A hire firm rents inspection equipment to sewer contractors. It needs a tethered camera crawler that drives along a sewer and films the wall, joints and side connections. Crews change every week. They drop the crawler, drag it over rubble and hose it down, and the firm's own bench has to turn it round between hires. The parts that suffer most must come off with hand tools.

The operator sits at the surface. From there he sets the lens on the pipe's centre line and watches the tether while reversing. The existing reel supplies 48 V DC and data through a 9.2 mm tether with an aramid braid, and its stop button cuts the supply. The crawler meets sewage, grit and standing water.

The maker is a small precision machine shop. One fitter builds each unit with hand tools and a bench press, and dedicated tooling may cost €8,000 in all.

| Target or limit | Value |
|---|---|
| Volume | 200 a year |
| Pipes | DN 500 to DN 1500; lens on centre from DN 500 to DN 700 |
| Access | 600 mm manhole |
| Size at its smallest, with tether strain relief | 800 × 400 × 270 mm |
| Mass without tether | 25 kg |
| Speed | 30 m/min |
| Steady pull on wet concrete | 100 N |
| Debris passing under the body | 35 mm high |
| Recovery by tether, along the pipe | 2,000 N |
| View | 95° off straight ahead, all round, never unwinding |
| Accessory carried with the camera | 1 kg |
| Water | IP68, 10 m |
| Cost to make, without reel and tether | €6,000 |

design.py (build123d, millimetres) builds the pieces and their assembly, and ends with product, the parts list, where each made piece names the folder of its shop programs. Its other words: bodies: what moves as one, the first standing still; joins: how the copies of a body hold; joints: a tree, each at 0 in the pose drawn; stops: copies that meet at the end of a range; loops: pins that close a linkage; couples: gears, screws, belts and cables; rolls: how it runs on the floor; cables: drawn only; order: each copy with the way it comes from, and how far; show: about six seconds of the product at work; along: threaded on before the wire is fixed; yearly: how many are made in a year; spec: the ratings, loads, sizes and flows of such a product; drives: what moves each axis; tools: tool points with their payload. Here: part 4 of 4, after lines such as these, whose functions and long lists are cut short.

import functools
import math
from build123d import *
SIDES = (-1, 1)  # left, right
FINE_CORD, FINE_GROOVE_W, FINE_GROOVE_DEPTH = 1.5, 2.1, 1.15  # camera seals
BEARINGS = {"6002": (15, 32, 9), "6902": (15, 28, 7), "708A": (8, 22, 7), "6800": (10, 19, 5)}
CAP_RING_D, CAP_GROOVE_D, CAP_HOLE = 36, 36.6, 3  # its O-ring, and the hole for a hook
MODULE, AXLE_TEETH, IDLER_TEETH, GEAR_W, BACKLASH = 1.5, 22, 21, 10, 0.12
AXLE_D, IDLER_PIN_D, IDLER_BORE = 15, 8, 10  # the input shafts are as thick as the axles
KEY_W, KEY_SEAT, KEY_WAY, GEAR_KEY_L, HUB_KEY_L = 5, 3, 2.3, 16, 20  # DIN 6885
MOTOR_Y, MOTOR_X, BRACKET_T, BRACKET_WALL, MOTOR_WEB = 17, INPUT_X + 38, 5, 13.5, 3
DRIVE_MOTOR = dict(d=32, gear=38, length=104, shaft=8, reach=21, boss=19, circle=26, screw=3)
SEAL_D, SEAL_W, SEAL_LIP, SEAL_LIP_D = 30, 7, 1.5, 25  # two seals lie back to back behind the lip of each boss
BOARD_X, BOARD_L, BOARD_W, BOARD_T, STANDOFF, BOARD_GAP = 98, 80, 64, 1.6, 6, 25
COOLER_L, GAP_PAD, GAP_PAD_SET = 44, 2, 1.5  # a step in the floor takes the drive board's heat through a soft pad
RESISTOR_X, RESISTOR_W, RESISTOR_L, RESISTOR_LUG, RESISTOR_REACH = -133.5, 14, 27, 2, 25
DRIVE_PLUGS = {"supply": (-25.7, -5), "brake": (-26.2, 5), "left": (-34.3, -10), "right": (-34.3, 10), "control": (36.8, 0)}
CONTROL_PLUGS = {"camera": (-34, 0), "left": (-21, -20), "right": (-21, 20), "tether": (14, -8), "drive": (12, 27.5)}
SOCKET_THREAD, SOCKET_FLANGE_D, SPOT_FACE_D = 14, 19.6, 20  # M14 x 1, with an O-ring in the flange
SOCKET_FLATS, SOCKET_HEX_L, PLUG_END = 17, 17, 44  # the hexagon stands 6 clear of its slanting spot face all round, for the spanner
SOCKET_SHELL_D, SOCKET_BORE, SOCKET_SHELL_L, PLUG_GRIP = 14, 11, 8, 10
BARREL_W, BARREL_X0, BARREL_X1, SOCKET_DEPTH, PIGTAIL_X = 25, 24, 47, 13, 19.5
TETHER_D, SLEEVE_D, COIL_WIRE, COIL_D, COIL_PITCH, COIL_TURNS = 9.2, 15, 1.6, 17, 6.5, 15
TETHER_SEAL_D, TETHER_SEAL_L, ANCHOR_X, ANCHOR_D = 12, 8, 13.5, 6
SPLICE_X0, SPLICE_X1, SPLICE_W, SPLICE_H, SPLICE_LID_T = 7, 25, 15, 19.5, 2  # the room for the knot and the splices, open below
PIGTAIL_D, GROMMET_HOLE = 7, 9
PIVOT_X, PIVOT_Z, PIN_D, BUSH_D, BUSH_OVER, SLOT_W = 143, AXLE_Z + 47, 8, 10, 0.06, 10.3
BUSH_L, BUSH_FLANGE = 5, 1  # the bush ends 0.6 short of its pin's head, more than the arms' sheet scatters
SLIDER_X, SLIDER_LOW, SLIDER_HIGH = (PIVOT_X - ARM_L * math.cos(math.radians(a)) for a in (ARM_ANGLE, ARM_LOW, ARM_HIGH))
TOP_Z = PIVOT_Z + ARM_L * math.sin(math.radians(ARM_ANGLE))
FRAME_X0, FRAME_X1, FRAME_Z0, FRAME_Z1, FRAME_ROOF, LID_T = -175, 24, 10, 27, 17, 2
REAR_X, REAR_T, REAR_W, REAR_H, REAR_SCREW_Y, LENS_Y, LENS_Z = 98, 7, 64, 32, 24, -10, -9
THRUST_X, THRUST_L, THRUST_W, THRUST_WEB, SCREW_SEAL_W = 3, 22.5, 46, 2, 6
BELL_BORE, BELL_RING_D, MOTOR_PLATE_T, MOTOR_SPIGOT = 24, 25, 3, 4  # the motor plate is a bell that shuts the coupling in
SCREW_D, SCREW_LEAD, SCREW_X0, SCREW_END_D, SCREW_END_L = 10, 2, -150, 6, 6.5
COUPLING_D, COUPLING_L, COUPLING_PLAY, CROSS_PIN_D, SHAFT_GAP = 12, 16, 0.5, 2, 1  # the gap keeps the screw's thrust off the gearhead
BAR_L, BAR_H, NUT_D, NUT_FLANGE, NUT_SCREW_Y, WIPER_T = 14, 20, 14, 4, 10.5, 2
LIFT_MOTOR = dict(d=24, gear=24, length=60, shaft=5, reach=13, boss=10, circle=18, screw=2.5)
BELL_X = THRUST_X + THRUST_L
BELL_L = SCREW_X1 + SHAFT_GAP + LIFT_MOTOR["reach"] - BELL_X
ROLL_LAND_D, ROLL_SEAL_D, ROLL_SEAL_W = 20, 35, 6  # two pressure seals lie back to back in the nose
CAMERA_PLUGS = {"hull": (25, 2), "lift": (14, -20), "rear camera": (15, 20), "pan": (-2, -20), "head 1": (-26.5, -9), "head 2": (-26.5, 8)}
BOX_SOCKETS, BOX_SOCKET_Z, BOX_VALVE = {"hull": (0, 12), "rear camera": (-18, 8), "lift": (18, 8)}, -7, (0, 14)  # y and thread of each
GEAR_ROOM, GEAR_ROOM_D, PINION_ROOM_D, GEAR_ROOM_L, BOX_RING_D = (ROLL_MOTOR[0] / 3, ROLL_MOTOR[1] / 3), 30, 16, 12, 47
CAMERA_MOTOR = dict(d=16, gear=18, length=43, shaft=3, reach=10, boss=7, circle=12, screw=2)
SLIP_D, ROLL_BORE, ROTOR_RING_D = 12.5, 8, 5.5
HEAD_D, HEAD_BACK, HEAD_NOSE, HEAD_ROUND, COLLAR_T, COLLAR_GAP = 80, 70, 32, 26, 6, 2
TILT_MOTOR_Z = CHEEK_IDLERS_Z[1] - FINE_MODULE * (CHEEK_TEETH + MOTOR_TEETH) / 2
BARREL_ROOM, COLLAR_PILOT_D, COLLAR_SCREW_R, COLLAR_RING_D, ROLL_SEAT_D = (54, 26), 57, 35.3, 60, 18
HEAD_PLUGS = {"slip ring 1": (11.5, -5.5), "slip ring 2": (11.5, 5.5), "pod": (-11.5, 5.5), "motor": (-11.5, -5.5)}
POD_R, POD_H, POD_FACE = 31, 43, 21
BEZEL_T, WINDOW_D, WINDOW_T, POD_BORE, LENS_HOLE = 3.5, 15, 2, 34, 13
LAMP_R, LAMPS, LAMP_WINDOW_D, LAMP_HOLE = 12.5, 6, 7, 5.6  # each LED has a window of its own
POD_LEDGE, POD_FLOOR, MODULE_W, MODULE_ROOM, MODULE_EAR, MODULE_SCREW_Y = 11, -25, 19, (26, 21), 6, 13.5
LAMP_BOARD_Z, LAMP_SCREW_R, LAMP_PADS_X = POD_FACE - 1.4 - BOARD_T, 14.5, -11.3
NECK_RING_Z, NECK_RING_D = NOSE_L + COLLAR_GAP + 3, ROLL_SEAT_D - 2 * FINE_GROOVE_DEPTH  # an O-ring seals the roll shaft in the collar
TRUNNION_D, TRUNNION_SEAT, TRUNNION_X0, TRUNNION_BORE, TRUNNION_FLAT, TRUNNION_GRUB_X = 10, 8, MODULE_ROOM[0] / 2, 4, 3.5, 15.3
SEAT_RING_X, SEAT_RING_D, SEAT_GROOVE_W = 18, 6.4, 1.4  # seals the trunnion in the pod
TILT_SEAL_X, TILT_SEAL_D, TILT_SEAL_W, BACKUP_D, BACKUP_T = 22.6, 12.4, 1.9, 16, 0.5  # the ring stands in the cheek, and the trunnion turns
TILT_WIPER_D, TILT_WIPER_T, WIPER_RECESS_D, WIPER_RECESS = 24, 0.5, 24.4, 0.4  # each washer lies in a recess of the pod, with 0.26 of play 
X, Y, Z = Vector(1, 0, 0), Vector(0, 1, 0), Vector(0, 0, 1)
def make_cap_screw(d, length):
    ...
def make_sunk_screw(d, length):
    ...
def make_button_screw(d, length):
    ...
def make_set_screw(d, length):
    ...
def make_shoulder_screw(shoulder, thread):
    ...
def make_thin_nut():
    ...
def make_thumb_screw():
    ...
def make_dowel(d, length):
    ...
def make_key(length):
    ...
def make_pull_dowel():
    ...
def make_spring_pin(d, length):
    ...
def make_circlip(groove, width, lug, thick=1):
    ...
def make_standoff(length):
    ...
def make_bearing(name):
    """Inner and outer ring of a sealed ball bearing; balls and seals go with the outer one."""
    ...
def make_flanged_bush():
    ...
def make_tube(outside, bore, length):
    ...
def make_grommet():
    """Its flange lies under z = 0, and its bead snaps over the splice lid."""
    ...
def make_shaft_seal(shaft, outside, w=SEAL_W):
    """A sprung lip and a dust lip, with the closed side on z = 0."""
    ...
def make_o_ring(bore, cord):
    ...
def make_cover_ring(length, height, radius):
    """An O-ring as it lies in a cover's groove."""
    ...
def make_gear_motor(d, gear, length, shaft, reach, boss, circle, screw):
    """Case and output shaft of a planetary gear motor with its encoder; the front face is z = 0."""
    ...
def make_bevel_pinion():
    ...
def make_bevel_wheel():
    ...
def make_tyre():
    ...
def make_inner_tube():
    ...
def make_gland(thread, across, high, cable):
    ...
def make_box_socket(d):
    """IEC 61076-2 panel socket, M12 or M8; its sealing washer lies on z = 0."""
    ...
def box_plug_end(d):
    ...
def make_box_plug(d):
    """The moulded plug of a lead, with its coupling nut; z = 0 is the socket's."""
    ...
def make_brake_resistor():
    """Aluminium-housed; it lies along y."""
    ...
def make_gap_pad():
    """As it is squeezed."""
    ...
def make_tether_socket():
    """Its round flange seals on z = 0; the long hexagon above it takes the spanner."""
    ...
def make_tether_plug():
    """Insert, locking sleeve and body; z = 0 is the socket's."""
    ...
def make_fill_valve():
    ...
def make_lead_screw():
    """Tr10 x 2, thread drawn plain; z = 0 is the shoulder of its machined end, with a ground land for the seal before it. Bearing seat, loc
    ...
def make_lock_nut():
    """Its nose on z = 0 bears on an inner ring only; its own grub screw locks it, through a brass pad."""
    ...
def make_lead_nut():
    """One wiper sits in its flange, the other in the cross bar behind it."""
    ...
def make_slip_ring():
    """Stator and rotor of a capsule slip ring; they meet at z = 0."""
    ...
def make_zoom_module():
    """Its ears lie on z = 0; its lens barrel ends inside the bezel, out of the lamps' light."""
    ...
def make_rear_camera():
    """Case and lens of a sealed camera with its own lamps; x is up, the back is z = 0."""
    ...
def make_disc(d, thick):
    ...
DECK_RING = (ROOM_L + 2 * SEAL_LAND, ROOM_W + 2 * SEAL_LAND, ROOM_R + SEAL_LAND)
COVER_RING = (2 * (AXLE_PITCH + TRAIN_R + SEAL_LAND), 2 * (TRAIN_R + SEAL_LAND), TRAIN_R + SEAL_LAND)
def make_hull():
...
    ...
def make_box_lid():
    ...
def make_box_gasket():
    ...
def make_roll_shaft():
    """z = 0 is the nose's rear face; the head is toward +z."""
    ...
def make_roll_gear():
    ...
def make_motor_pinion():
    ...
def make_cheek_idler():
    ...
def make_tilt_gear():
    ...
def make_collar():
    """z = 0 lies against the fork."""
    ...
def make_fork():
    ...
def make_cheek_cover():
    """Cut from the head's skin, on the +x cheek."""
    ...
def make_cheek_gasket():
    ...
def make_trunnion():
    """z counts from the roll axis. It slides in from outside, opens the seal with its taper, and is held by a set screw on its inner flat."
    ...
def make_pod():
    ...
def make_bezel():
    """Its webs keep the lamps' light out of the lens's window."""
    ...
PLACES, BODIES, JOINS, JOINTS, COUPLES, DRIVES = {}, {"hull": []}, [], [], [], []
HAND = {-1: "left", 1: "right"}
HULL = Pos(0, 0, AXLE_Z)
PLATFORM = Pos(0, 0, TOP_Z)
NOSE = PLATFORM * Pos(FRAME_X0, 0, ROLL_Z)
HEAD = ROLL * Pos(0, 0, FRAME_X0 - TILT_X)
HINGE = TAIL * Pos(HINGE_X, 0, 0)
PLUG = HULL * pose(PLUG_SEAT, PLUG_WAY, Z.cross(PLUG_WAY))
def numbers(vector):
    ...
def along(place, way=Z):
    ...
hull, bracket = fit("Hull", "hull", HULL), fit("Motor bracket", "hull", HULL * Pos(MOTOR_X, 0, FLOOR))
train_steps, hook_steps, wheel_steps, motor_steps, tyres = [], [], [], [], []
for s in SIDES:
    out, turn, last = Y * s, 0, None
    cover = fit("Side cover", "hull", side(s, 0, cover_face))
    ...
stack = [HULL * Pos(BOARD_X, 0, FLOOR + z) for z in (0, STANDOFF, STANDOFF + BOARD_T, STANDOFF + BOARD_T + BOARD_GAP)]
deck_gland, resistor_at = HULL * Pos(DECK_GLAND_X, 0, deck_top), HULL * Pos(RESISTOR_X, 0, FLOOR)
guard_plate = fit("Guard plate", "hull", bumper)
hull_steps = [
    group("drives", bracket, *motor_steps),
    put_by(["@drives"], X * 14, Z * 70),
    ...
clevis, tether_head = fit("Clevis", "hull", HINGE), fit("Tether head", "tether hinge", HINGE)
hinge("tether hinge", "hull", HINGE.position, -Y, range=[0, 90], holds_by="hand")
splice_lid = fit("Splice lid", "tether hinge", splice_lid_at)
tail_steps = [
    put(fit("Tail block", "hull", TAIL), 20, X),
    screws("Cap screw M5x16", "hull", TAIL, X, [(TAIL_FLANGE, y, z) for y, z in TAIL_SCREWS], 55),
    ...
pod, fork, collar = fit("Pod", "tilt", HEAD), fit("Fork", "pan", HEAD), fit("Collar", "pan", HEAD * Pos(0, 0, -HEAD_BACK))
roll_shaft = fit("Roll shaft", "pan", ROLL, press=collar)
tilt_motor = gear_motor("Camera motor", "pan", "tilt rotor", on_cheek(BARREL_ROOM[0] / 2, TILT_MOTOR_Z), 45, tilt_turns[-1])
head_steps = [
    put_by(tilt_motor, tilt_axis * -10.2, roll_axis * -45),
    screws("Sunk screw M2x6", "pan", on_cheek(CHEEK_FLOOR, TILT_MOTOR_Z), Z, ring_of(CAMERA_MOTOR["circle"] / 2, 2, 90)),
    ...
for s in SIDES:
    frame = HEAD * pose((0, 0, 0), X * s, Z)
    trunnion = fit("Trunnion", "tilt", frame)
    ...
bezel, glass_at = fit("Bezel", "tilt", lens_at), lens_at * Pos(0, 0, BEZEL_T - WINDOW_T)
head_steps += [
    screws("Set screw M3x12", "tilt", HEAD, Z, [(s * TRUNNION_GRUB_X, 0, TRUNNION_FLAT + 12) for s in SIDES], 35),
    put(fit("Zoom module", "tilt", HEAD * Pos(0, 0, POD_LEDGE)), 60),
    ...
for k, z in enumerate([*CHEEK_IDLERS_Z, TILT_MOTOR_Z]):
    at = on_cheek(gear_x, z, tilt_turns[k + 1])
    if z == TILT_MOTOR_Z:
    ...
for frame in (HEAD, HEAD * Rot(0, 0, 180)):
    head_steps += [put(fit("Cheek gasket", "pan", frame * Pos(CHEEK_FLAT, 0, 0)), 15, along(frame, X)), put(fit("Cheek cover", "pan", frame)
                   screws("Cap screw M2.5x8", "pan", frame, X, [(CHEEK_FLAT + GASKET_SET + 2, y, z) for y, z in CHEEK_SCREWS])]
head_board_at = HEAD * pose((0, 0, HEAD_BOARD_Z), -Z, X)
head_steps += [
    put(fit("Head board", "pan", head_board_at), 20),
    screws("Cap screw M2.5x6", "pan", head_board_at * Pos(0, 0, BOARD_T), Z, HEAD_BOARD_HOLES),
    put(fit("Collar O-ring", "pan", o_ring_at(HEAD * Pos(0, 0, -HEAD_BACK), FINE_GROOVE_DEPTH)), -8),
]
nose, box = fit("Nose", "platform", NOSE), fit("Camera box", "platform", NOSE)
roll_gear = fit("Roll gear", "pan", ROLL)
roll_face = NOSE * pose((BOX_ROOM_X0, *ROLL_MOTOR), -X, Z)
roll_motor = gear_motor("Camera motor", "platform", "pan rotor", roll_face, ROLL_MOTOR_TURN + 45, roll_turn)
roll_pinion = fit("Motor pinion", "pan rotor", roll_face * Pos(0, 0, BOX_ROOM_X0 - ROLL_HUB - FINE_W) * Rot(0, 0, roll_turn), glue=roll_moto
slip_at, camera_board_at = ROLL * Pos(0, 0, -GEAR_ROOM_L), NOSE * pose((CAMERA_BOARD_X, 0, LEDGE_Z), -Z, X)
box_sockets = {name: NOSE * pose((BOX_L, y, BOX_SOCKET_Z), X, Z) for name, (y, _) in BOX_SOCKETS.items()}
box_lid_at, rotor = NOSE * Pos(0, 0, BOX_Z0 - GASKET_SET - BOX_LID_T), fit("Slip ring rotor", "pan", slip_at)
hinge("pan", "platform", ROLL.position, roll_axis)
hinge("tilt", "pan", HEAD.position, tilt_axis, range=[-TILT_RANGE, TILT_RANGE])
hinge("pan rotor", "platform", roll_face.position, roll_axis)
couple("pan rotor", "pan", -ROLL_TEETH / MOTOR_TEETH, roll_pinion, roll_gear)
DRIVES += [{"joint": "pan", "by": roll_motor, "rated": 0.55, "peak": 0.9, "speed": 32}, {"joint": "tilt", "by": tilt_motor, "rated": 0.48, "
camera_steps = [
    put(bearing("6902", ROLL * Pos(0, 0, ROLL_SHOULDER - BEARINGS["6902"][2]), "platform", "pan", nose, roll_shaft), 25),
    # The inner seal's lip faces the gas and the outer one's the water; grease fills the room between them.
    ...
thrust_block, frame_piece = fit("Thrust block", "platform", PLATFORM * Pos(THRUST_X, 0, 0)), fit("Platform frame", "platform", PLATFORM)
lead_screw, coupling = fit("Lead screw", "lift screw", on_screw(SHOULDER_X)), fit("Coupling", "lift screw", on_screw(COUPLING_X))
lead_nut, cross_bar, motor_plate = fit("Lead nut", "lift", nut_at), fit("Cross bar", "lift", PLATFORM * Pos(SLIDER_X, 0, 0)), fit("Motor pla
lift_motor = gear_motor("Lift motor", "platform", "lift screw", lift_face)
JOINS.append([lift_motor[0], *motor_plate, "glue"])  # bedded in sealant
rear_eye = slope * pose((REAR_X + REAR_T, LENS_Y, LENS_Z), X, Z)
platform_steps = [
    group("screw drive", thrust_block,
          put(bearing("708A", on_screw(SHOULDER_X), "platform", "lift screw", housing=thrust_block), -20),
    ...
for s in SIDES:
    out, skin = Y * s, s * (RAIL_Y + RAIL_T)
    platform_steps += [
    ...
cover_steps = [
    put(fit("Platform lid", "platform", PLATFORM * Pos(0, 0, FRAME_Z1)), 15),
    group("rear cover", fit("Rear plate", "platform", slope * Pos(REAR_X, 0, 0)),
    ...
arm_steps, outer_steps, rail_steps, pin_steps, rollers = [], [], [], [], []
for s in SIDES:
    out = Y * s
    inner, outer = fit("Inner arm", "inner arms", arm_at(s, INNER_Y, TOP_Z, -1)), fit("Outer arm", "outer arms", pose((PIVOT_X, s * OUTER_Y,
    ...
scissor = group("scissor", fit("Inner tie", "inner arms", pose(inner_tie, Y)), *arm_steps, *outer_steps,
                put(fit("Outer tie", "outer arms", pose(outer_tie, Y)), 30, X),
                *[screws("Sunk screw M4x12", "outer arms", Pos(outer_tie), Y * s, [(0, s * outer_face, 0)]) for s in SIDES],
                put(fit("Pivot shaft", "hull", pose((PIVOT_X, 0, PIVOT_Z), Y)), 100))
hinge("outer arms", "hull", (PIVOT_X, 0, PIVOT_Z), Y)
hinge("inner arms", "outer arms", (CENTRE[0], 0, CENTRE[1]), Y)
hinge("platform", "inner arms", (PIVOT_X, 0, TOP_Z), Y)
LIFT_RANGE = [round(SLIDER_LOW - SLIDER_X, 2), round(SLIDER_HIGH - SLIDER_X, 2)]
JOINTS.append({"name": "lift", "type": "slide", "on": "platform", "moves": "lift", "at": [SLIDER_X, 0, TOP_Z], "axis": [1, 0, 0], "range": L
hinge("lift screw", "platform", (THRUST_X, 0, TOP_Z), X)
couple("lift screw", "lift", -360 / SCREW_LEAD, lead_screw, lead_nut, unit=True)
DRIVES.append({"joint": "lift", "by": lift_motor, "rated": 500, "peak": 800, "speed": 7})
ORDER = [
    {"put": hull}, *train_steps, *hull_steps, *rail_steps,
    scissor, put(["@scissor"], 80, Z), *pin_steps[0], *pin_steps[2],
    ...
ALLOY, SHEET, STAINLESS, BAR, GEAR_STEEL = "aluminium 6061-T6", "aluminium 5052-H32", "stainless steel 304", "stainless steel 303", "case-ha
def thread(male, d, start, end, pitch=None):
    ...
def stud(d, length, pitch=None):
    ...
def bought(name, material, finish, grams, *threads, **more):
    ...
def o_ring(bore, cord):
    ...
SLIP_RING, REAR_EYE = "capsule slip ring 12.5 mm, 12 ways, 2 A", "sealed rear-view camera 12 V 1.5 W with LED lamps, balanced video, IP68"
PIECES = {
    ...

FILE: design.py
    "Screw wiper": bought("thread wiper for Tr10 x 2, 14 x 2, polyurethane", "TPU", "dark grey plastic", 0.2),
    "Wiper washer": bought("PTFE thrust washer 10 x 24 x 0.5", "PTFE", "white plastic", 0.4),
    "Back-up ring": bought("PTFE back-up ring 10 x 16 x 0.4", "PTFE", "white plastic", 0.1),
    "Idler bush": bought("wrapped composite bush 8 x 10 x 10", "steel", "bronze", 2),
    "Pivot bush": bought(f"flanged plain bush 8 x 10 x {BUSH_L}, flange 15, plastic", "acetal (POM)", "dark grey plastic", 0.4),
    "Spacer": bought("spacer sleeve 8.2 x 12 x 6, stainless", STAINLESS, "stainless steel", 2.9),
    "Centre pin": bought("shoulder screw 8 x 6.5, M6, stainless", STAINLESS, "stainless steel", 10, stud(6, 11)),
    "Platform pin": bought("shoulder screw 8 x 12, M6, ISO 7379", STAINLESS, "stainless steel", 11.9, stud(6, 11)),
    "Slider pin": bought("shoulder screw 8 x 12, M6 x 5, stainless", STAINLESS, "stainless steel", 10.8, stud(6, 5)),
    "Thin nut": {"bought": "ISO4035 M6", "finish": "stainless steel"},
    "Thumb screw": bought("knurled thumb screw M5 x 25, stainless, with locking patch", STAINLESS, "stainless steel", 8.3, stud(5, 25)),
    "Short standoff": bought("brass board spacer M3 x 6, male-female", "brass C360", "brass", 1.4, stud(3, 6), thread(False, 3, (0, 0, STANDOFF), (0, 0, STANDOFF - 5))),
    "Long standoff": bought("brass board spacer M3 x 25, male-female", "brass C360", "brass", 5.6, stud(3, 6), thread(False, 3, (0, 0, BOARD_GAP), (0, 0, BOARD_GAP - 5))),
    "Cover O-ring": bought("O-ring 205 x 2, NBR", "rubber NBR", "black rubber", 2.5),
    "Deck O-ring": bought("O-ring 230 x 2, NBR", "rubber NBR", "black rubber", 2.8),
    "Window O-ring": o_ring(POD_BORE + 2, FINE_CORD),
    "Collar O-ring": o_ring(COLLAR_RING_D, FINE_CORD),
    "Box O-ring": o_ring(BOX_RING_D, FINE_CORD),
    "Cap O-ring": o_ring(CAP_RING_D, FINE_CORD),
    "Trunnion O-ring": o_ring(TRUNNION_D, FINE_CORD),
    "Seat O-ring": o_ring(6, 1),
    "Socket O-ring": o_ring(SOCKET_THREAD, FINE_CORD),
    "Bell O-ring": o_ring(BELL_RING_D, FINE_CORD),
    "Neck O-ring": o_ring(15.5, FINE_CORD),
    "Rotor O-ring": o_ring(ROTOR_RING_D, FINE_CORD),
    "Gland M12": bought("cable gland M12 x 1.5, nickel-plated brass, IP68", "brass C360", "chrome", 16, stud(12, 6, 1.5)),
    **{name: bought(f"panel socket M{d} x 1, {pins}, IP68, with sealing washer and leads", "brass C360", "chrome", grams, stud(d, 7, 1), thread(True, d, (0, 0, 4), (0, 0, 4 + 0.75 * d), 1))
       for name, d, pins, grams in (("Socket M12", 12, "8 pins, 2 A", 14), ("Socket M8", 8, "6 pins, 2 A", 6), ("Video socket M8", 8, "4 pins, 3 A", 6))},
    **{name: bought(f"moulded plug M{d} x 1, {pins}, IP68, on its lead", "brass C360", "black plastic", grams, thread(False, d, (0, 0, 5), (0, 0, 4 + 0.75 * d), 1))
       for name, d, pins, grams in (("Plug M12", 12, "8 pins, 2 A", 16), ("Plug M8", 8, "6 pins, 2 A", 7), ("Video plug M8", 8, "4 pins, 3 A", 7))},
    "Brake resistor": bought("aluminium-housed resistor 15 ohm, 25 W", ALLOY, "#c9a33a paint", 14),
    "Gap pad": bought(f"thermal gap pad {COOLER_L} x {BOARD_W} x {GAP_PAD}, 3 W/mK, insulating, adhesive on one side", "silicone", "#7f9cc0 rubber", 16),
    "Tether socket": bought("bulkhead socket M14 x 1 with hexagon body 17, 6 pins, 60 V 10 A, IP68, for an O-ring 14 x 1.5", STAINLESS, "stainless steel", 40, stud(SOCKET_THREAD, 10, 1)),
    "Tether plug": bought("cable plug, 6 pins, 60 V 10 A, IP68, with locking sleeve", STAINLESS, "chrome", 30),
    "Fill valve": bought("nitrogen fill valve M8 x 1 with cap and bonded seal", "brass C360", "chrome", 16, stud(8, 8, 1)),
    "Tether seal": bought("cable sealing insert 12.5 x 9.2 x 8", "rubber NBR", "black rubber", 0.7),
    "Grommet": bought("cable grommet for a 7 lead, hole 9, wall 2, NBR", "rubber NBR", "black rubber", 0.3),
    "Wire sleeve": bought("silicone sleeve 4.2 x 2.4, cut to 6", "silicone", "white rubber", 0.06),
    "Tether sleeve": bought("polyurethane tube 15 x 9.4, cut to 100", "TPU", "#f2621c plastic", 13),
    "Slip ring stator": bought(SLIP_RING, "ABS", "black plastic", 5),
    "Slip ring rotor": bought(SLIP_RING, "ABS", "black plastic", 2),
    "Zoom module": bought("1080p zoom camera module 12 V 2.5 W, balanced video", "ABS", "black plastic", 26),
    "Window": bought("sapphire glass window 15 x 2", "glass", "clear", 1.4),
    "Lamp window": bought("toughened glass window 7 x 2", "glass", "clear", 0.2),
    "Rear camera": bought(REAR_EYE, ALLOY, "aluminium", 12),
    "Rear camera lens": bought(REAR_EYE, "glass", "#2b2d3a plastic", 1),
}


def lead(d, finish, *runs):
    """A cable; each run is a body, its frame and the (point, direction) pairs in that frame."""
    return {"d": d, "finish": finish, "through": [[body, numbers((frame * Pos(p)).position), numbers(along(frame, Vector(way).normalized()))] for body, frame, *stops in runs for p, way in stops]}


WORLD, BLACK, RED, GREY = Pos(0, 0, 0), "black rubber", "#c0281e plastic", "#8a8d92 plastic"
PAIR = [(RED, -0.625), (BLACK, 0.625)]
lower, upper = stack[1] * Pos(0, 0, BOARD_T + 6), stack[3] * Pos(0, 0, BOARD_T + 4)
hanging = camera_board_at * Pos(0, 0, BOARD_T + 4)
motor_end, lift_motor_end = MOTOR_X + DRIVE_MOTOR["length"], BELL_X + BELL_L + LIFT_MOTOR["length"]
head_plugs = head_board_at * Pos(0, 0, BOARD_T + 1.5)
from_plug = lambda name, way: ("platform", box_sockets[name], *[((0, 0, box_plug_end(BOX_SOCKETS[name][1]) + z), Z * way) for z in (-6, 1)[::way]])
CABLES = [
    # The tether head's room is poured full of epoxy round the knot and the splices to the yellow lead; the resin is not drawn
    lead(TETHER_D, "#ff6a1a plastic", ("tether hinge", HINGE, ((SPLICE_X1 - 2, 0, 0), X), ((BARREL_X1, 0, 0), X), ((140, 0, 0), X), ((185, 7, -4), (1, 0.3, -0.15)), ((250, 60, -26), (0.7, 1, -0.5)), ((280, 150, -80), (0.2, 1, -0.5)), ((295, 250, -102), (0.15, 1, 0)))),
    lead(PIGTAIL_D, "#e3cf3a plastic", ("hull", PLUG, ((0, 0, PLUG_END - PLUG_GRIP), Z), ((0, 0, PLUG_END + 2), Z)), ("hull", WORLD, ((225, 34, 121), (0.15, 0.7, -0.7)), ((228, 59, 81), (0.2, -0.05, -1)), ((233, 34, 54), (0.05, -1, -0.05))),
         ("tether hinge", HINGE, ((PIGTAIL_X, 0, -BARREL_W / 2 - SPLICE_LID_T), Z), ((PIGTAIL_X, 0, -7), Z))),
    # One formed turn under the platform gives the blue lead its length for the raised lift.
    lead(6, "#2468c8 plastic", ("hull", deck_gland, ((0, 0, -6), Z), ((0, 0, 23), Z)), ("hull", WORLD, ((40, 0, 208), (0, -0.1, 1)), ((5, 0, 260), (-0.8, 0, 0.7))),
         ("platform", PLATFORM, ((-2, 16, -47), (0.35, 0.45, 0.85)), ((30, 27, -29), X), ((56, 3, -29), -Y), ((33, -19, -34), (-1, 0, -0.3))), from_plug("hull", -1)),
    *[lead(2, colour, ("hull", PLUG, ((3 + 2 * apart, 0, -10), -Z)), ("hull", Pos(0, 2 * apart - 5, 0), ((115, 0, 128), -X), ((64, 0, 128), -X), ((52, 0, 113), -Z)),
           ("hull", lower * Pos(0, math.copysign(2, apart), 0), (DRIVE_PLUGS["supply"], X))) for colour, apart in PAIR],
    lead(2, GREY, ("hull", PLUG, ((-3, 0, -10), -Z)), ("hull", upper, (CONTROL_PLUGS["tether"], -X))),
    lead(1.2, GREY, ("hull", lower, (DRIVE_PLUGS["control"], X)), ("hull", WORLD, ((141.5, 12, 110), Z), ((132, 27.5, 124), -X)), ("hull", upper, (CONTROL_PLUGS["drive"], -X))),
    *[lead(3, BLACK, ("hull", HULL, ((motor_end, s * (MOTOR_Y - 6), -7), X)), ("hull", lower, (DRIVE_PLUGS[HAND[s]], X))) for s in SIDES],
    *[lead(2, GREY, ("hull", HULL, ((motor_end, s * MOTOR_Y, 11), X)), ("hull", upper, (CONTROL_PLUGS[HAND[s]], X))) for s in SIDES],
    *[lead(1.5, GREY, ("hull", lower * Pos(0, s * 1.25, 0), (DRIVE_PLUGS["brake"], -X)), ("hull", HULL * Pos(0, 6 + s, 0), ((52, 0, 5), Z), ((40, 0, 20), -X), ((-80, 0, 20), -X)), ("hull", HULL, ((-122, s * 14, 12), (-0.7, s, -0.5))),
           ("hull", resistor_at, ((0, s * (RESISTOR_REACH - 1), RESISTOR_W / 2 + 1.5), -Z))) for s in SIDES],
    lead(3.5, "#2468c8 plastic", ("hull", deck_gland, ((0, 0, -6), -Z)), ("hull", WORLD, ((42, 0, 121.5), X)), ("hull", upper, (CONTROL_PLUGS["camera"], X))),
    lead(3.5, BLACK, from_plug("lift", 1), ("platform", PLATFORM, ((-5, 27, -28), (0.7, 0.3, 0.7)), ((35, 29, -4), X), ((lift_motor_end - 25, 27, 0), X), ((lift_motor_end - 8, 11, 0), -Y))),
    lead(3.5, BLACK, from_plug("rear camera", 1), ("platform", PLATFORM, ((-5, -27, -28), (0.7, -0.3, 0.7)), ((35, -29, -4), X), ((lift_motor_end - 12, -21, 3), (1, 0.25, 0))),
         ("platform", rear_eye, ((0, 2, -REAR_T), (0, -0.5, 1)), ((0, 0, 0), Z))),
    lead(3, GREY, ("platform", box_sockets["hull"], ((0, 0, -7), -Z)), ("platform", hanging, (CAMERA_PLUGS["hull"], -Z))),
    *[lead(2, GREY, ("platform", box_sockets[name], ((0, 0, -7), -Z)), ("platform", hanging, (CAMERA_PLUGS[name], (-1, 0, -0.8)))) for name in ("rear camera", "lift")],
    lead(2, GREY, ("platform", roll_face, ((0, 0, -CAMERA_MOTOR["length"]), -Z)), ("platform", hanging, (CAMERA_PLUGS["pan"], -Z))),
    *[lead(2, GREY, ("platform", NOSE, ((GEAR_ROOM_L + 18, -2 * s, 0), X)), ("platform", hanging, (CAMERA_PLUGS[name], (1, 0, -0.5)))) for s, name in zip(SIDES, ("head 1", "head 2"))],
    *[lead(1.8, GREY, ("pan", slip_at, ((0, -1.2 * s, 7), Z)), ("pan", HEAD, ((0, -1.2 * s, 2 - HEAD_BACK), Z), ((7, -4 * s, -62.9), X), ((17, -6 * s, -65), (1, 0, -0.3)), ((23, -5.5 * s, -62), Z)),
           ("pan", head_plugs, (HEAD_PLUGS[name], -X))) for s, name in zip(SIDES, ("slip ring 1", "slip ring 2"))],
    lead(1.5, GREY, ("pan", head_plugs, (HEAD_PLUGS["motor"], -X)), ("pan", HEAD, ((-23, 5, -53), Z), ((-16, 4, TILT_MOTOR_Z), X))),
    *[lead(1.2, colour, ("pan", head_plugs * Pos(0, -apart, 0), (HEAD_PLUGS["pod"], -X)),
           ("pan", HEAD * Pos(0, apart, 0), ((-28, 0, TILT_MOTOR_Z - 7), (-1, 0.2, 0.3)), ((-34, 0, TILT_MOTOR_Z), Z), ((-36.6, 0, -12), Z), ((-36.6, 0, -3.6), Z), ((-33, 0, 0), X)),
           ("tilt", HEAD * Pos(0, apart, 0), ((-TRUNNION_X0 - 2, 0, 0), X), end)) for (colour, apart), end in zip(PAIR, (((LAMP_PADS_X, -0.8, LAMP_BOARD_Z), Z), ((-MODULE_W / 2, 0, 0), X)))],
]


def copies(name, piece):
    return [place * piece for place in PLACES[name]]


if __name__ == "__main__":
    assembly = Compound(children=[
        *copies("Hull", make_hull()),  # Hull
        *copies("Motor bracket", make_motor_bracket()),  # Motor bracket
        *copies("Side cover", make_side_cover()),  # Side cover
        *copies("Axle", make_axle()),  # Axle
        *copies("Axle gear", make_axle_gear()),  # Axle gear
        *copies("Axle key", make_key(GEAR_KEY_L)),  # Axle key
        *copies("Axle seal", make_shaft_seal(AXLE_D, SEAL_D)),  # Axle seal
        *copies("Hub key", make_key(HUB_KEY_L)),  # Hub key
        *copies("Hub", make_hub()),  # Hub
        *copies("Inner tread", make_inner_tread()),  # Inner tread
        *copies("Extender", make_extender()),  # Extender
        *copies("Tyre", make_tyre()),  # Tyre
        *copies("Outer rim", make_outer_rim()),  # Outer rim
        *copies("Inner tube", make_inner_tube()),  # Inner tube
        *copies("Inner rim", make_inner_rim()),  # Inner rim
        *copies("Hub cap", make_hub_cap()),  # Hub cap
        *copies("Cap O-ring", make_o_ring(CAP_RING_D, FINE_CORD)),  # Cap O-ring
        *copies("Input shaft", make_input_shaft()),  # Input shaft
        *copies("Input gear", make_input_gear()),  # Input gear
        *copies("Input key", make_key(GEAR_KEY_L)),  # Input key
        *copies("Bevel wheel", make_bevel_wheel()),  # Bevel wheel
        *copies("Idler", make_idler()),  # Idler
        *copies("Idler bush", make_tube(IDLER_BORE + 0.04, IDLER_PIN_D + 0.06, GEAR_W)),  # Idler bush
        *copies("Middle tread", make_middle_tread()),  # Middle tread
        *copies("Wheel plate", make_wheel_plate()),  # Wheel plate
        *copies("Cover O-ring", make_cover_ring(*COVER_RING)),  # Cover O-ring
        *copies("Hook", make_hook()),  # Hook
        *copies("Drive motor case", make_gear_motor(**DRIVE_MOTOR)[0]),  # Drive motor case
        *copies("Drive motor shaft", make_gear_motor(**DRIVE_MOTOR)[1]),  # Drive motor shaft
        *copies("Bevel pinion", make_bevel_pinion()),  # Bevel pinion
        *copies("Guard plate", make_guard_plate()),  # Guard plate
        *copies("Pull dowel", make_pull_dowel()),  # Pull dowel
        *copies("Brake resistor", make_brake_resistor()),  # Brake resistor
        *copies("Gap pad", make_gap_pad()),  # Gap pad
        *copies("Short standoff", make_standoff(STANDOFF)),  # Short standoff
        *copies("Drive board", make_drive_board()),  # Drive board
        *copies("Long standoff", make_standoff(BOARD_GAP)),  # Long standoff
        *copies("Control board", make_control_board()),  # Control board
        *copies("Tether socket", make_tether_socket()),  # Tether socket
        *copies("Socket O-ring", make_o_ring(SOCKET_THREAD, FINE_CORD)),  # Socket O-ring
        *copies("Fill valve", make_fill_valve()),  # Fill valve
        *copies("Deck O-ring", make_cover_ring(*DECK_RING)),  # Deck O-ring
        *copies("Deck", make_deck()),  # Deck
        *copies("Gland M12", make_gland(12, 15, 22, 6.2)),  # Gland M12
        *copies("Hatch gasket", make_hatch_gasket()),  # Hatch gasket
        *copies("Hatch", make_hatch()),  # Hatch
        *copies("Guard", make_guard()),  # Guard
        *copies("Clevis", make_clevis()),  # Clevis
        *copies("Tether head", make_tether_head()),  # Tether head
        *copies("Splice lid", make_splice_lid()),  # Splice lid
        *copies("Tail block", make_tail_block()),  # Tail block
        *copies("Tether seal", make_tube(TETHER_SEAL_D + 0.5, TETHER_D, TETHER_SEAL_L)),  # Tether seal
        *copies("Grommet", make_grommet()),  # Grommet
        *copies("Wire sleeve", make_tube(TRUNNION_BORE + 0.2, 2.4, 6)),  # Wire sleeve
        *copies("Tether sleeve", make_tube(SLEEVE_D, TETHER_D + 0.2, COIL_TURNS * COIL_PITCH + 3)),  # Tether sleeve
        *copies("Spring guard", make_spring_guard()),  # Spring guard
        *copies("Thumb screw", make_thumb_screw()),  # Thumb screw
        *copies("Tether plug", make_tether_plug()),  # Tether plug
        *copies("Pod", make_pod()),  # Pod
        *copies("Fork", make_fork()),  # Fork
        *copies("Collar", make_collar()),  # Collar
        *copies("Roll shaft", make_roll_shaft()),  # Roll shaft
        *copies("Camera motor case", make_gear_motor(**CAMERA_MOTOR)[0]),  # Camera motor case
        *copies("Camera motor shaft", make_gear_motor(**CAMERA_MOTOR)[1]),  # Camera motor shaft
        *copies("Zoom module", make_zoom_module()),  # Zoom module
        *copies("Lamp board", make_lamp_board()),  # Lamp board
        *copies("Head board", make_head_board()),  # Head board
        *copies("Window O-ring", make_o_ring(POD_BORE + 2, FINE_CORD)),  # Window O-ring
        *copies("Window", make_disc(WINDOW_D, WINDOW_T)),  # Window
        *copies("Lamp window", make_disc(LAMP_WINDOW_D, WINDOW_T)),  # Lamp window
        *copies("Bezel", make_bezel()),  # Bezel
        *copies("Trunnion", make_trunnion()),  # Trunnion
        *copies("Trunnion O-ring", make_o_ring(TRUNNION_D, FINE_CORD)),  # Trunnion O-ring
        *copies("Seat O-ring", make_o_ring(SEAT_RING_D, 1)),  # Seat O-ring
        *copies("Back-up ring", make_tube(BACKUP_D - 0.1, TRUNNION_D + 0.1, BACKUP_T - 0.1)),  # Back-up ring
        *copies("Wiper washer", make_tube(TILT_WIPER_D, TRUNNION_D, TILT_WIPER_T)),  # Wiper washer
        *copies("Tilt gear", make_tilt_gear()),  # Tilt gear
        *copies("Cheek idler", make_cheek_idler()),  # Cheek idler
        *copies("Motor pinion", make_motor_pinion()),  # Motor pinion
        *copies("Cheek gasket", make_cheek_gasket()),  # Cheek gasket
        *copies("Cheek cover", make_cheek_cover()),  # Cheek cover
        *copies("Collar O-ring", make_o_ring(COLLAR_RING_D, FINE_CORD)),  # Collar O-ring
        *copies("Neck O-ring", make_o_ring(NECK_RING_D, FINE_CORD)),  # Neck O-ring
        *copies("Circlip 18", make_circlip(17, 2.4, 3.9, 1.2)),  # Circlip 18
        *copies("Nose", make_nose()),  # Nose
        *copies("Camera box", make_camera_box()),  # Camera box
        *copies("Roll gear", make_roll_gear()),  # Roll gear
        *copies("Roll seal", make_shaft_seal(ROLL_LAND_D, ROLL_SEAL_D, ROLL_SEAL_W)),  # Roll seal
        *copies("Circlip 15", make_circlip(14.3, 2.2, 3.6)),  # Circlip 15
        *copies("Camera board", make_camera_board()),  # Camera board
        *copies("Slip ring stator", make_slip_ring()[0]),  # Slip ring stator
        *copies("Slip ring rotor", make_slip_ring()[1]),  # Slip ring rotor
        *copies("Rotor O-ring", make_o_ring(ROTOR_RING_D, FINE_CORD)),  # Rotor O-ring
        *copies("Socket M12", make_box_socket(12)),  # Socket M12
        *copies("Socket M8", make_box_socket(8)),  # Socket M8
        *copies("Video socket M8", make_box_socket(8)),  # Video socket M8
        *copies("Plug M12", make_box_plug(12)),  # Plug M12
        *copies("Plug M8", make_box_plug(8)),  # Plug M8
        *copies("Video plug M8", make_box_plug(8)),  # Video plug M8
        *copies("Box gasket", make_box_gasket()),  # Box gasket
        *copies("Box lid", make_box_lid()),  # Box lid
        *copies("Box O-ring", make_o_ring(BOX_RING_D, FINE_CORD)),  # Box O-ring

        *copies("Thrust block", make_thrust_block()),  # Thrust block
        *copies("Platform frame", make_platform_frame()),  # Platform frame
        *copies("Lead screw", make_lead_screw()),  # Lead screw
        *copies("Lock nut", make_lock_nut()),  # Lock nut
        *copies("Coupling", make_coupling()),  # Coupling
        *copies("Spring pin", make_spring_pin(CROSS_PIN_D, COUPLING_D)),  # Spring pin
        *copies("Screw seal", make_shaft_seal(SCREW_D, BEARINGS["708A"][1], SCREW_SEAL_W)),  # Screw seal
        *copies("Screw wiper", make_tube(NUT_D + 0.1, SCREW_D, WIPER_T)),  # Screw wiper
        *copies("Bell O-ring", make_o_ring(BELL_RING_D, FINE_CORD)),  # Bell O-ring
        *copies("Lead nut", make_lead_nut()),  # Lead nut
        *copies("Lift motor case", make_gear_motor(**LIFT_MOTOR)[0]),  # Lift motor case
        *copies("Lift motor shaft", make_gear_motor(**LIFT_MOTOR)[1]),  # Lift motor shaft
        *copies("Cross bar", make_cross_bar()),  # Cross bar
        *copies("Motor plate", make_motor_plate()),  # Motor plate
        *copies("Side plate", make_side_plate()),  # Side plate
        *copies("Lift stop", make_lift_stop()),  # Lift stop
        *copies("Cover block", make_cover_block()),  # Cover block
        *copies("Platform lid", make_platform_lid()),  # Platform lid
        *copies("Rear plate", make_rear_plate()),  # Rear plate
        *copies("Rear camera", make_rear_camera()[0]),  # Rear camera
        *copies("Rear camera lens", make_rear_camera()[1]),  # Rear camera lens
        *copies("Rear cover", make_rear_cover()),  # Rear cover
        *copies("Inner arm", make_inner_arm()),  # Inner arm
        *copies("Outer arm", make_outer_arm()),  # Outer arm
        *copies("Pivot bush", make_flanged_bush()),  # Pivot bush
        *copies("Centre pin", make_shoulder_screw(6.5, 11)),  # Centre pin
        *copies("Thin nut", make_thin_nut()),  # Thin nut
        *copies("Left rail", make_left_rail()),  # Left rail
        *copies("Spacer", make_tube(12, PIN_D + 0.2, 6)),  # Spacer
        *copies("Slider pin", make_shoulder_screw(12, 5)),  # Slider pin
        *copies("Platform pin", make_shoulder_screw(12, 11)),  # Platform pin
        *copies("Right rail", make_right_rail()),  # Right rail
        *copies("Inner tie", make_inner_tie()),  # Inner tie
        *copies("Outer tie", make_outer_tie()),  # Outer tie
        *copies("Pivot shaft", make_pivot_shaft()),  # Pivot shaft
        *copies("Bearing 6002 inner ring", make_bearing("6002")[0]),  # Bearing 6002 inner ring
        *copies("Bearing 6002 outer ring", make_bearing("6002")[1]),  # Bearing 6002 outer ring
        *copies("Bearing 6800 inner ring", make_bearing("6800")[0]),  # Bearing 6800 inner ring
        *copies("Bearing 6800 outer ring", make_bearing("6800")[1]),  # Bearing 6800 outer ring
        *copies("Bearing 6902 inner ring", make_bearing("6902")[0]),  # Bearing 6902 inner ring
        *copies("Bearing 6902 outer ring", make_bearing("6902")[1]),  # Bearing 6902 outer ring
        *copies("Bearing 708A inner ring", make_bearing("708A")[0]),  # Bearing 708A inner ring
        *copies("Bearing 708A outer ring", make_bearing("708A")[1]),  # Bearing 708A outer ring
        *copies("Button screw M3x10", make_button_screw(3, 10)),  # Button screw M3x10
        *copies("Button screw M3x8", make_button_screw(3, 8)),  # Button screw M3x8
        *copies("Button screw M4x12", make_button_screw(4, 12)),  # Button screw M4x12
        *copies("Button screw M5x12", make_button_screw(5, 12)),  # Button screw M5x12
        *copies("Cap screw M2.5x6", make_cap_screw(2.5, 6)),  # Cap screw M2.5x6
        *copies("Cap screw M2.5x8", make_cap_screw(2.5, 8)),  # Cap screw M2.5x8
        *copies("Cap screw M2x6", make_cap_screw(2, 6)),  # Cap screw M2x6
        *copies("Cap screw M2x8", make_cap_screw(2, 8)),  # Cap screw M2x8
        *copies("Cap screw M3x10", make_cap_screw(3, 10)),  # Cap screw M3x10
        *copies("Cap screw M3x40", make_cap_screw(3, 40)),  # Cap screw M3x40
        *copies("Cap screw M3x6", make_cap_screw(3, 6)),  # Cap screw M3x6
        *copies("Cap screw M3x8", make_cap_screw(3, 8)),  # Cap screw M3x8
        *copies("Cap screw M4x10", make_cap_screw(4, 10)),  # Cap screw M4x10
        *copies("Cap screw M4x12", make_cap_screw(4, 12)),  # Cap screw M4x12
        *copies("Cap screw M4x16", make_cap_screw(4, 16)),  # Cap screw M4x16
        *copies("Cap screw M4x20", make_cap_screw(4, 20)),  # Cap screw M4x20
        *copies("Cap screw M4x40", make_cap_screw(4, 40)),  # Cap screw M4x40
        *copies("Cap screw M4x50", make_cap_screw(4, 50)),  # Cap screw M4x50
        *copies("Cap screw M5x16", make_cap_screw(5, 16)),  # Cap screw M5x16
        *copies("Cap screw M5x30", make_cap_screw(5, 30)),  # Cap screw M5x30
        *copies("Cap screw M6x16", make_cap_screw(6, 16)),  # Cap screw M6x16
        *copies("Dowel 3x12", make_dowel(3, 12)),  # Dowel 3x12
        *copies("Dowel 3x6", make_dowel(3, 6)),  # Dowel 3x6
        *copies("Dowel 3x8", make_dowel(3, 8)),  # Dowel 3x8
        *copies("Dowel 6x20", make_dowel(6, 20)),  # Dowel 6x20
        *copies("Dowel 8x22", make_dowel(8, 22)),  # Dowel 8x22
        *copies("Dowel 8x36", make_dowel(8, 36)),  # Dowel 8x36
        *copies("Set screw M3x3", make_set_screw(3, 3)),  # Set screw M3x3
        *copies("Set screw M3x4", make_set_screw(3, 4)),  # Set screw M3x4
        *copies("Set screw M3x12", make_set_screw(3, 12)),  # Set screw M3x12
        *copies("Sunk screw M2.5x6", make_sunk_screw(2.5, 6)),  # Sunk screw M2.5x6
        *copies("Sunk screw M2.5x8", make_sunk_screw(2.5, 8)),  # Sunk screw M2.5x8
        *copies("Sunk screw M2x6", make_sunk_screw(2, 6)),  # Sunk screw M2x6
        *copies("Sunk screw M3x8", make_sunk_screw(3, 8)),  # Sunk screw M3x8
        *copies("Sunk screw M4x12", make_sunk_screw(4, 12)),  # Sunk screw M4x12
    ])

product = {
    "name": "Sewer inspection crawler",
    "yearly": 200,
    "pieces": PIECES,
    "bodies": BODIES,
    "joins": JOINS,
    "joints": JOINTS,
    "stops": [
        {"joint": "lift", "at": LIFT_RANGE[0], "between": ["Outer arm-1", "Lift stop-1"]},
        {"joint": "lift", "at": LIFT_RANGE[1], "between": [rollers[0][0], "Left rail-1"]},
        {"joint": "tether hinge", "at": 0, "between": tether_head + clevis},
        {"joint": "tether hinge", "at": 90, "between": tether_head + clevis},
    ],
    "loops": [
        {"between": ["outer arms", "lift"], "at": [SLIDER_X, 0, TOP_Z], "axis": [0, 1, 0]},
        {"between": ["hull", "inner arms"], "type": "slot", "at": [SLIDER_X, 0, PIVOT_Z], "axis": [0, 1, 0], "along": [1, 0, 0]},
    ],
    "couples": COUPLES,
    "rolls": {"along": [-1, 0, 0], "wheels": tyres},
    "drives": DRIVES,
    "tools": [{"on": "Window-1", "at": numbers((HEAD * Pos(0, 0, POD_FACE + BEZEL_T)).position), "payload_kg": 0}, {"on": "Platform lid-1", "at": [-90, 0, TOP_Z + FRAME_Z1 + LID_T], "payload_kg": 1}],
    # Rails: 48 V, 4.6 A (8 A peak) from the tether's surface unit, whose stop button cuts it; 12 V, 3 A from the drive board; 3.3 V, 0.1 A on each other board but the lamps'.
    # Wheel motors: 48 V, 1.9 A rated, 3.6 A limit by comparator, one H-bridge each on the drive board (black leads); their encoders go to the control board (grey).
    # From 53 V a chopper on the drive board turns braking energy into the resistor on the hull's floor.
    # The control board has the CAN link, the inclinometer and the hull's pressure sensor. The blue lead takes 12 V, CAN and video to the camera box's M12 socket.
    # Its eight cores and M12 pins: 1 and 2 are 12 V, 3 and 4 ground, 5 and 6 CAN, 7 and 8 video; the doubled cores are spliced to one wire behind each board's plug.
    # Both CAN transceivers bear the shift of ground that the motors' current makes along the tether, and a short to its 48 V core.
    # Lift motor (1.3 A), pan and tilt motors (0.3 A each): one H-bridge each on the camera board, their encoders in the same leads. All encoders run on 3.3 V.
    # The camera board also has the camera room's pressure sensor, and the relay that puts the head's or the rear camera on the video pair.
    # Tilt motor, zoom module and lamp board (0.55 A) are fed through the slip ring and the head board; lift motor and rear camera plug into the box's M8 sockets.
    # Lift and tilt count from their hard stops; the head board's accelerometer gives the pan angle against gravity, whatever the clutch has slipped.
    # Sockets on one board differ in series or pin count, unless they serve like motors or encoders.
    # Each lead inside ends in the plug for its board's keyed socket; those plugs are not drawn
    "cables": CABLES,
    "order": ORDER,
    "show": [
        {"move": {"lift": -50}, "seconds": 1},
        {"move": {"roll": 300}, "seconds": 1.5},
        {"move": {"lift": 60}, "seconds": 1.2},
        {"light": True, "move": {"tilt": 85}, "seconds": 0.8},
        {"move": {"pan": 360}, "seconds": 1.8, "steady": True},
        {"move": {"tilt": 0, "lift": 0, "roll": 400}, "seconds": 1},
    ],
    "spec": {
        "grams": 21000,
        "volts": 48,
        "ip": 68,
        "loads": [{"on": "Tether head-1", "newtons": 2000, "way": [1, 0, 0]}, {"on": "Hook-1", "newtons": 220, "way": [0, 0, 1]}, {"in": "Hull-1", "bar": 0.8}, {"in": "Camera box-1", "bar": 0.3}],
    },
}
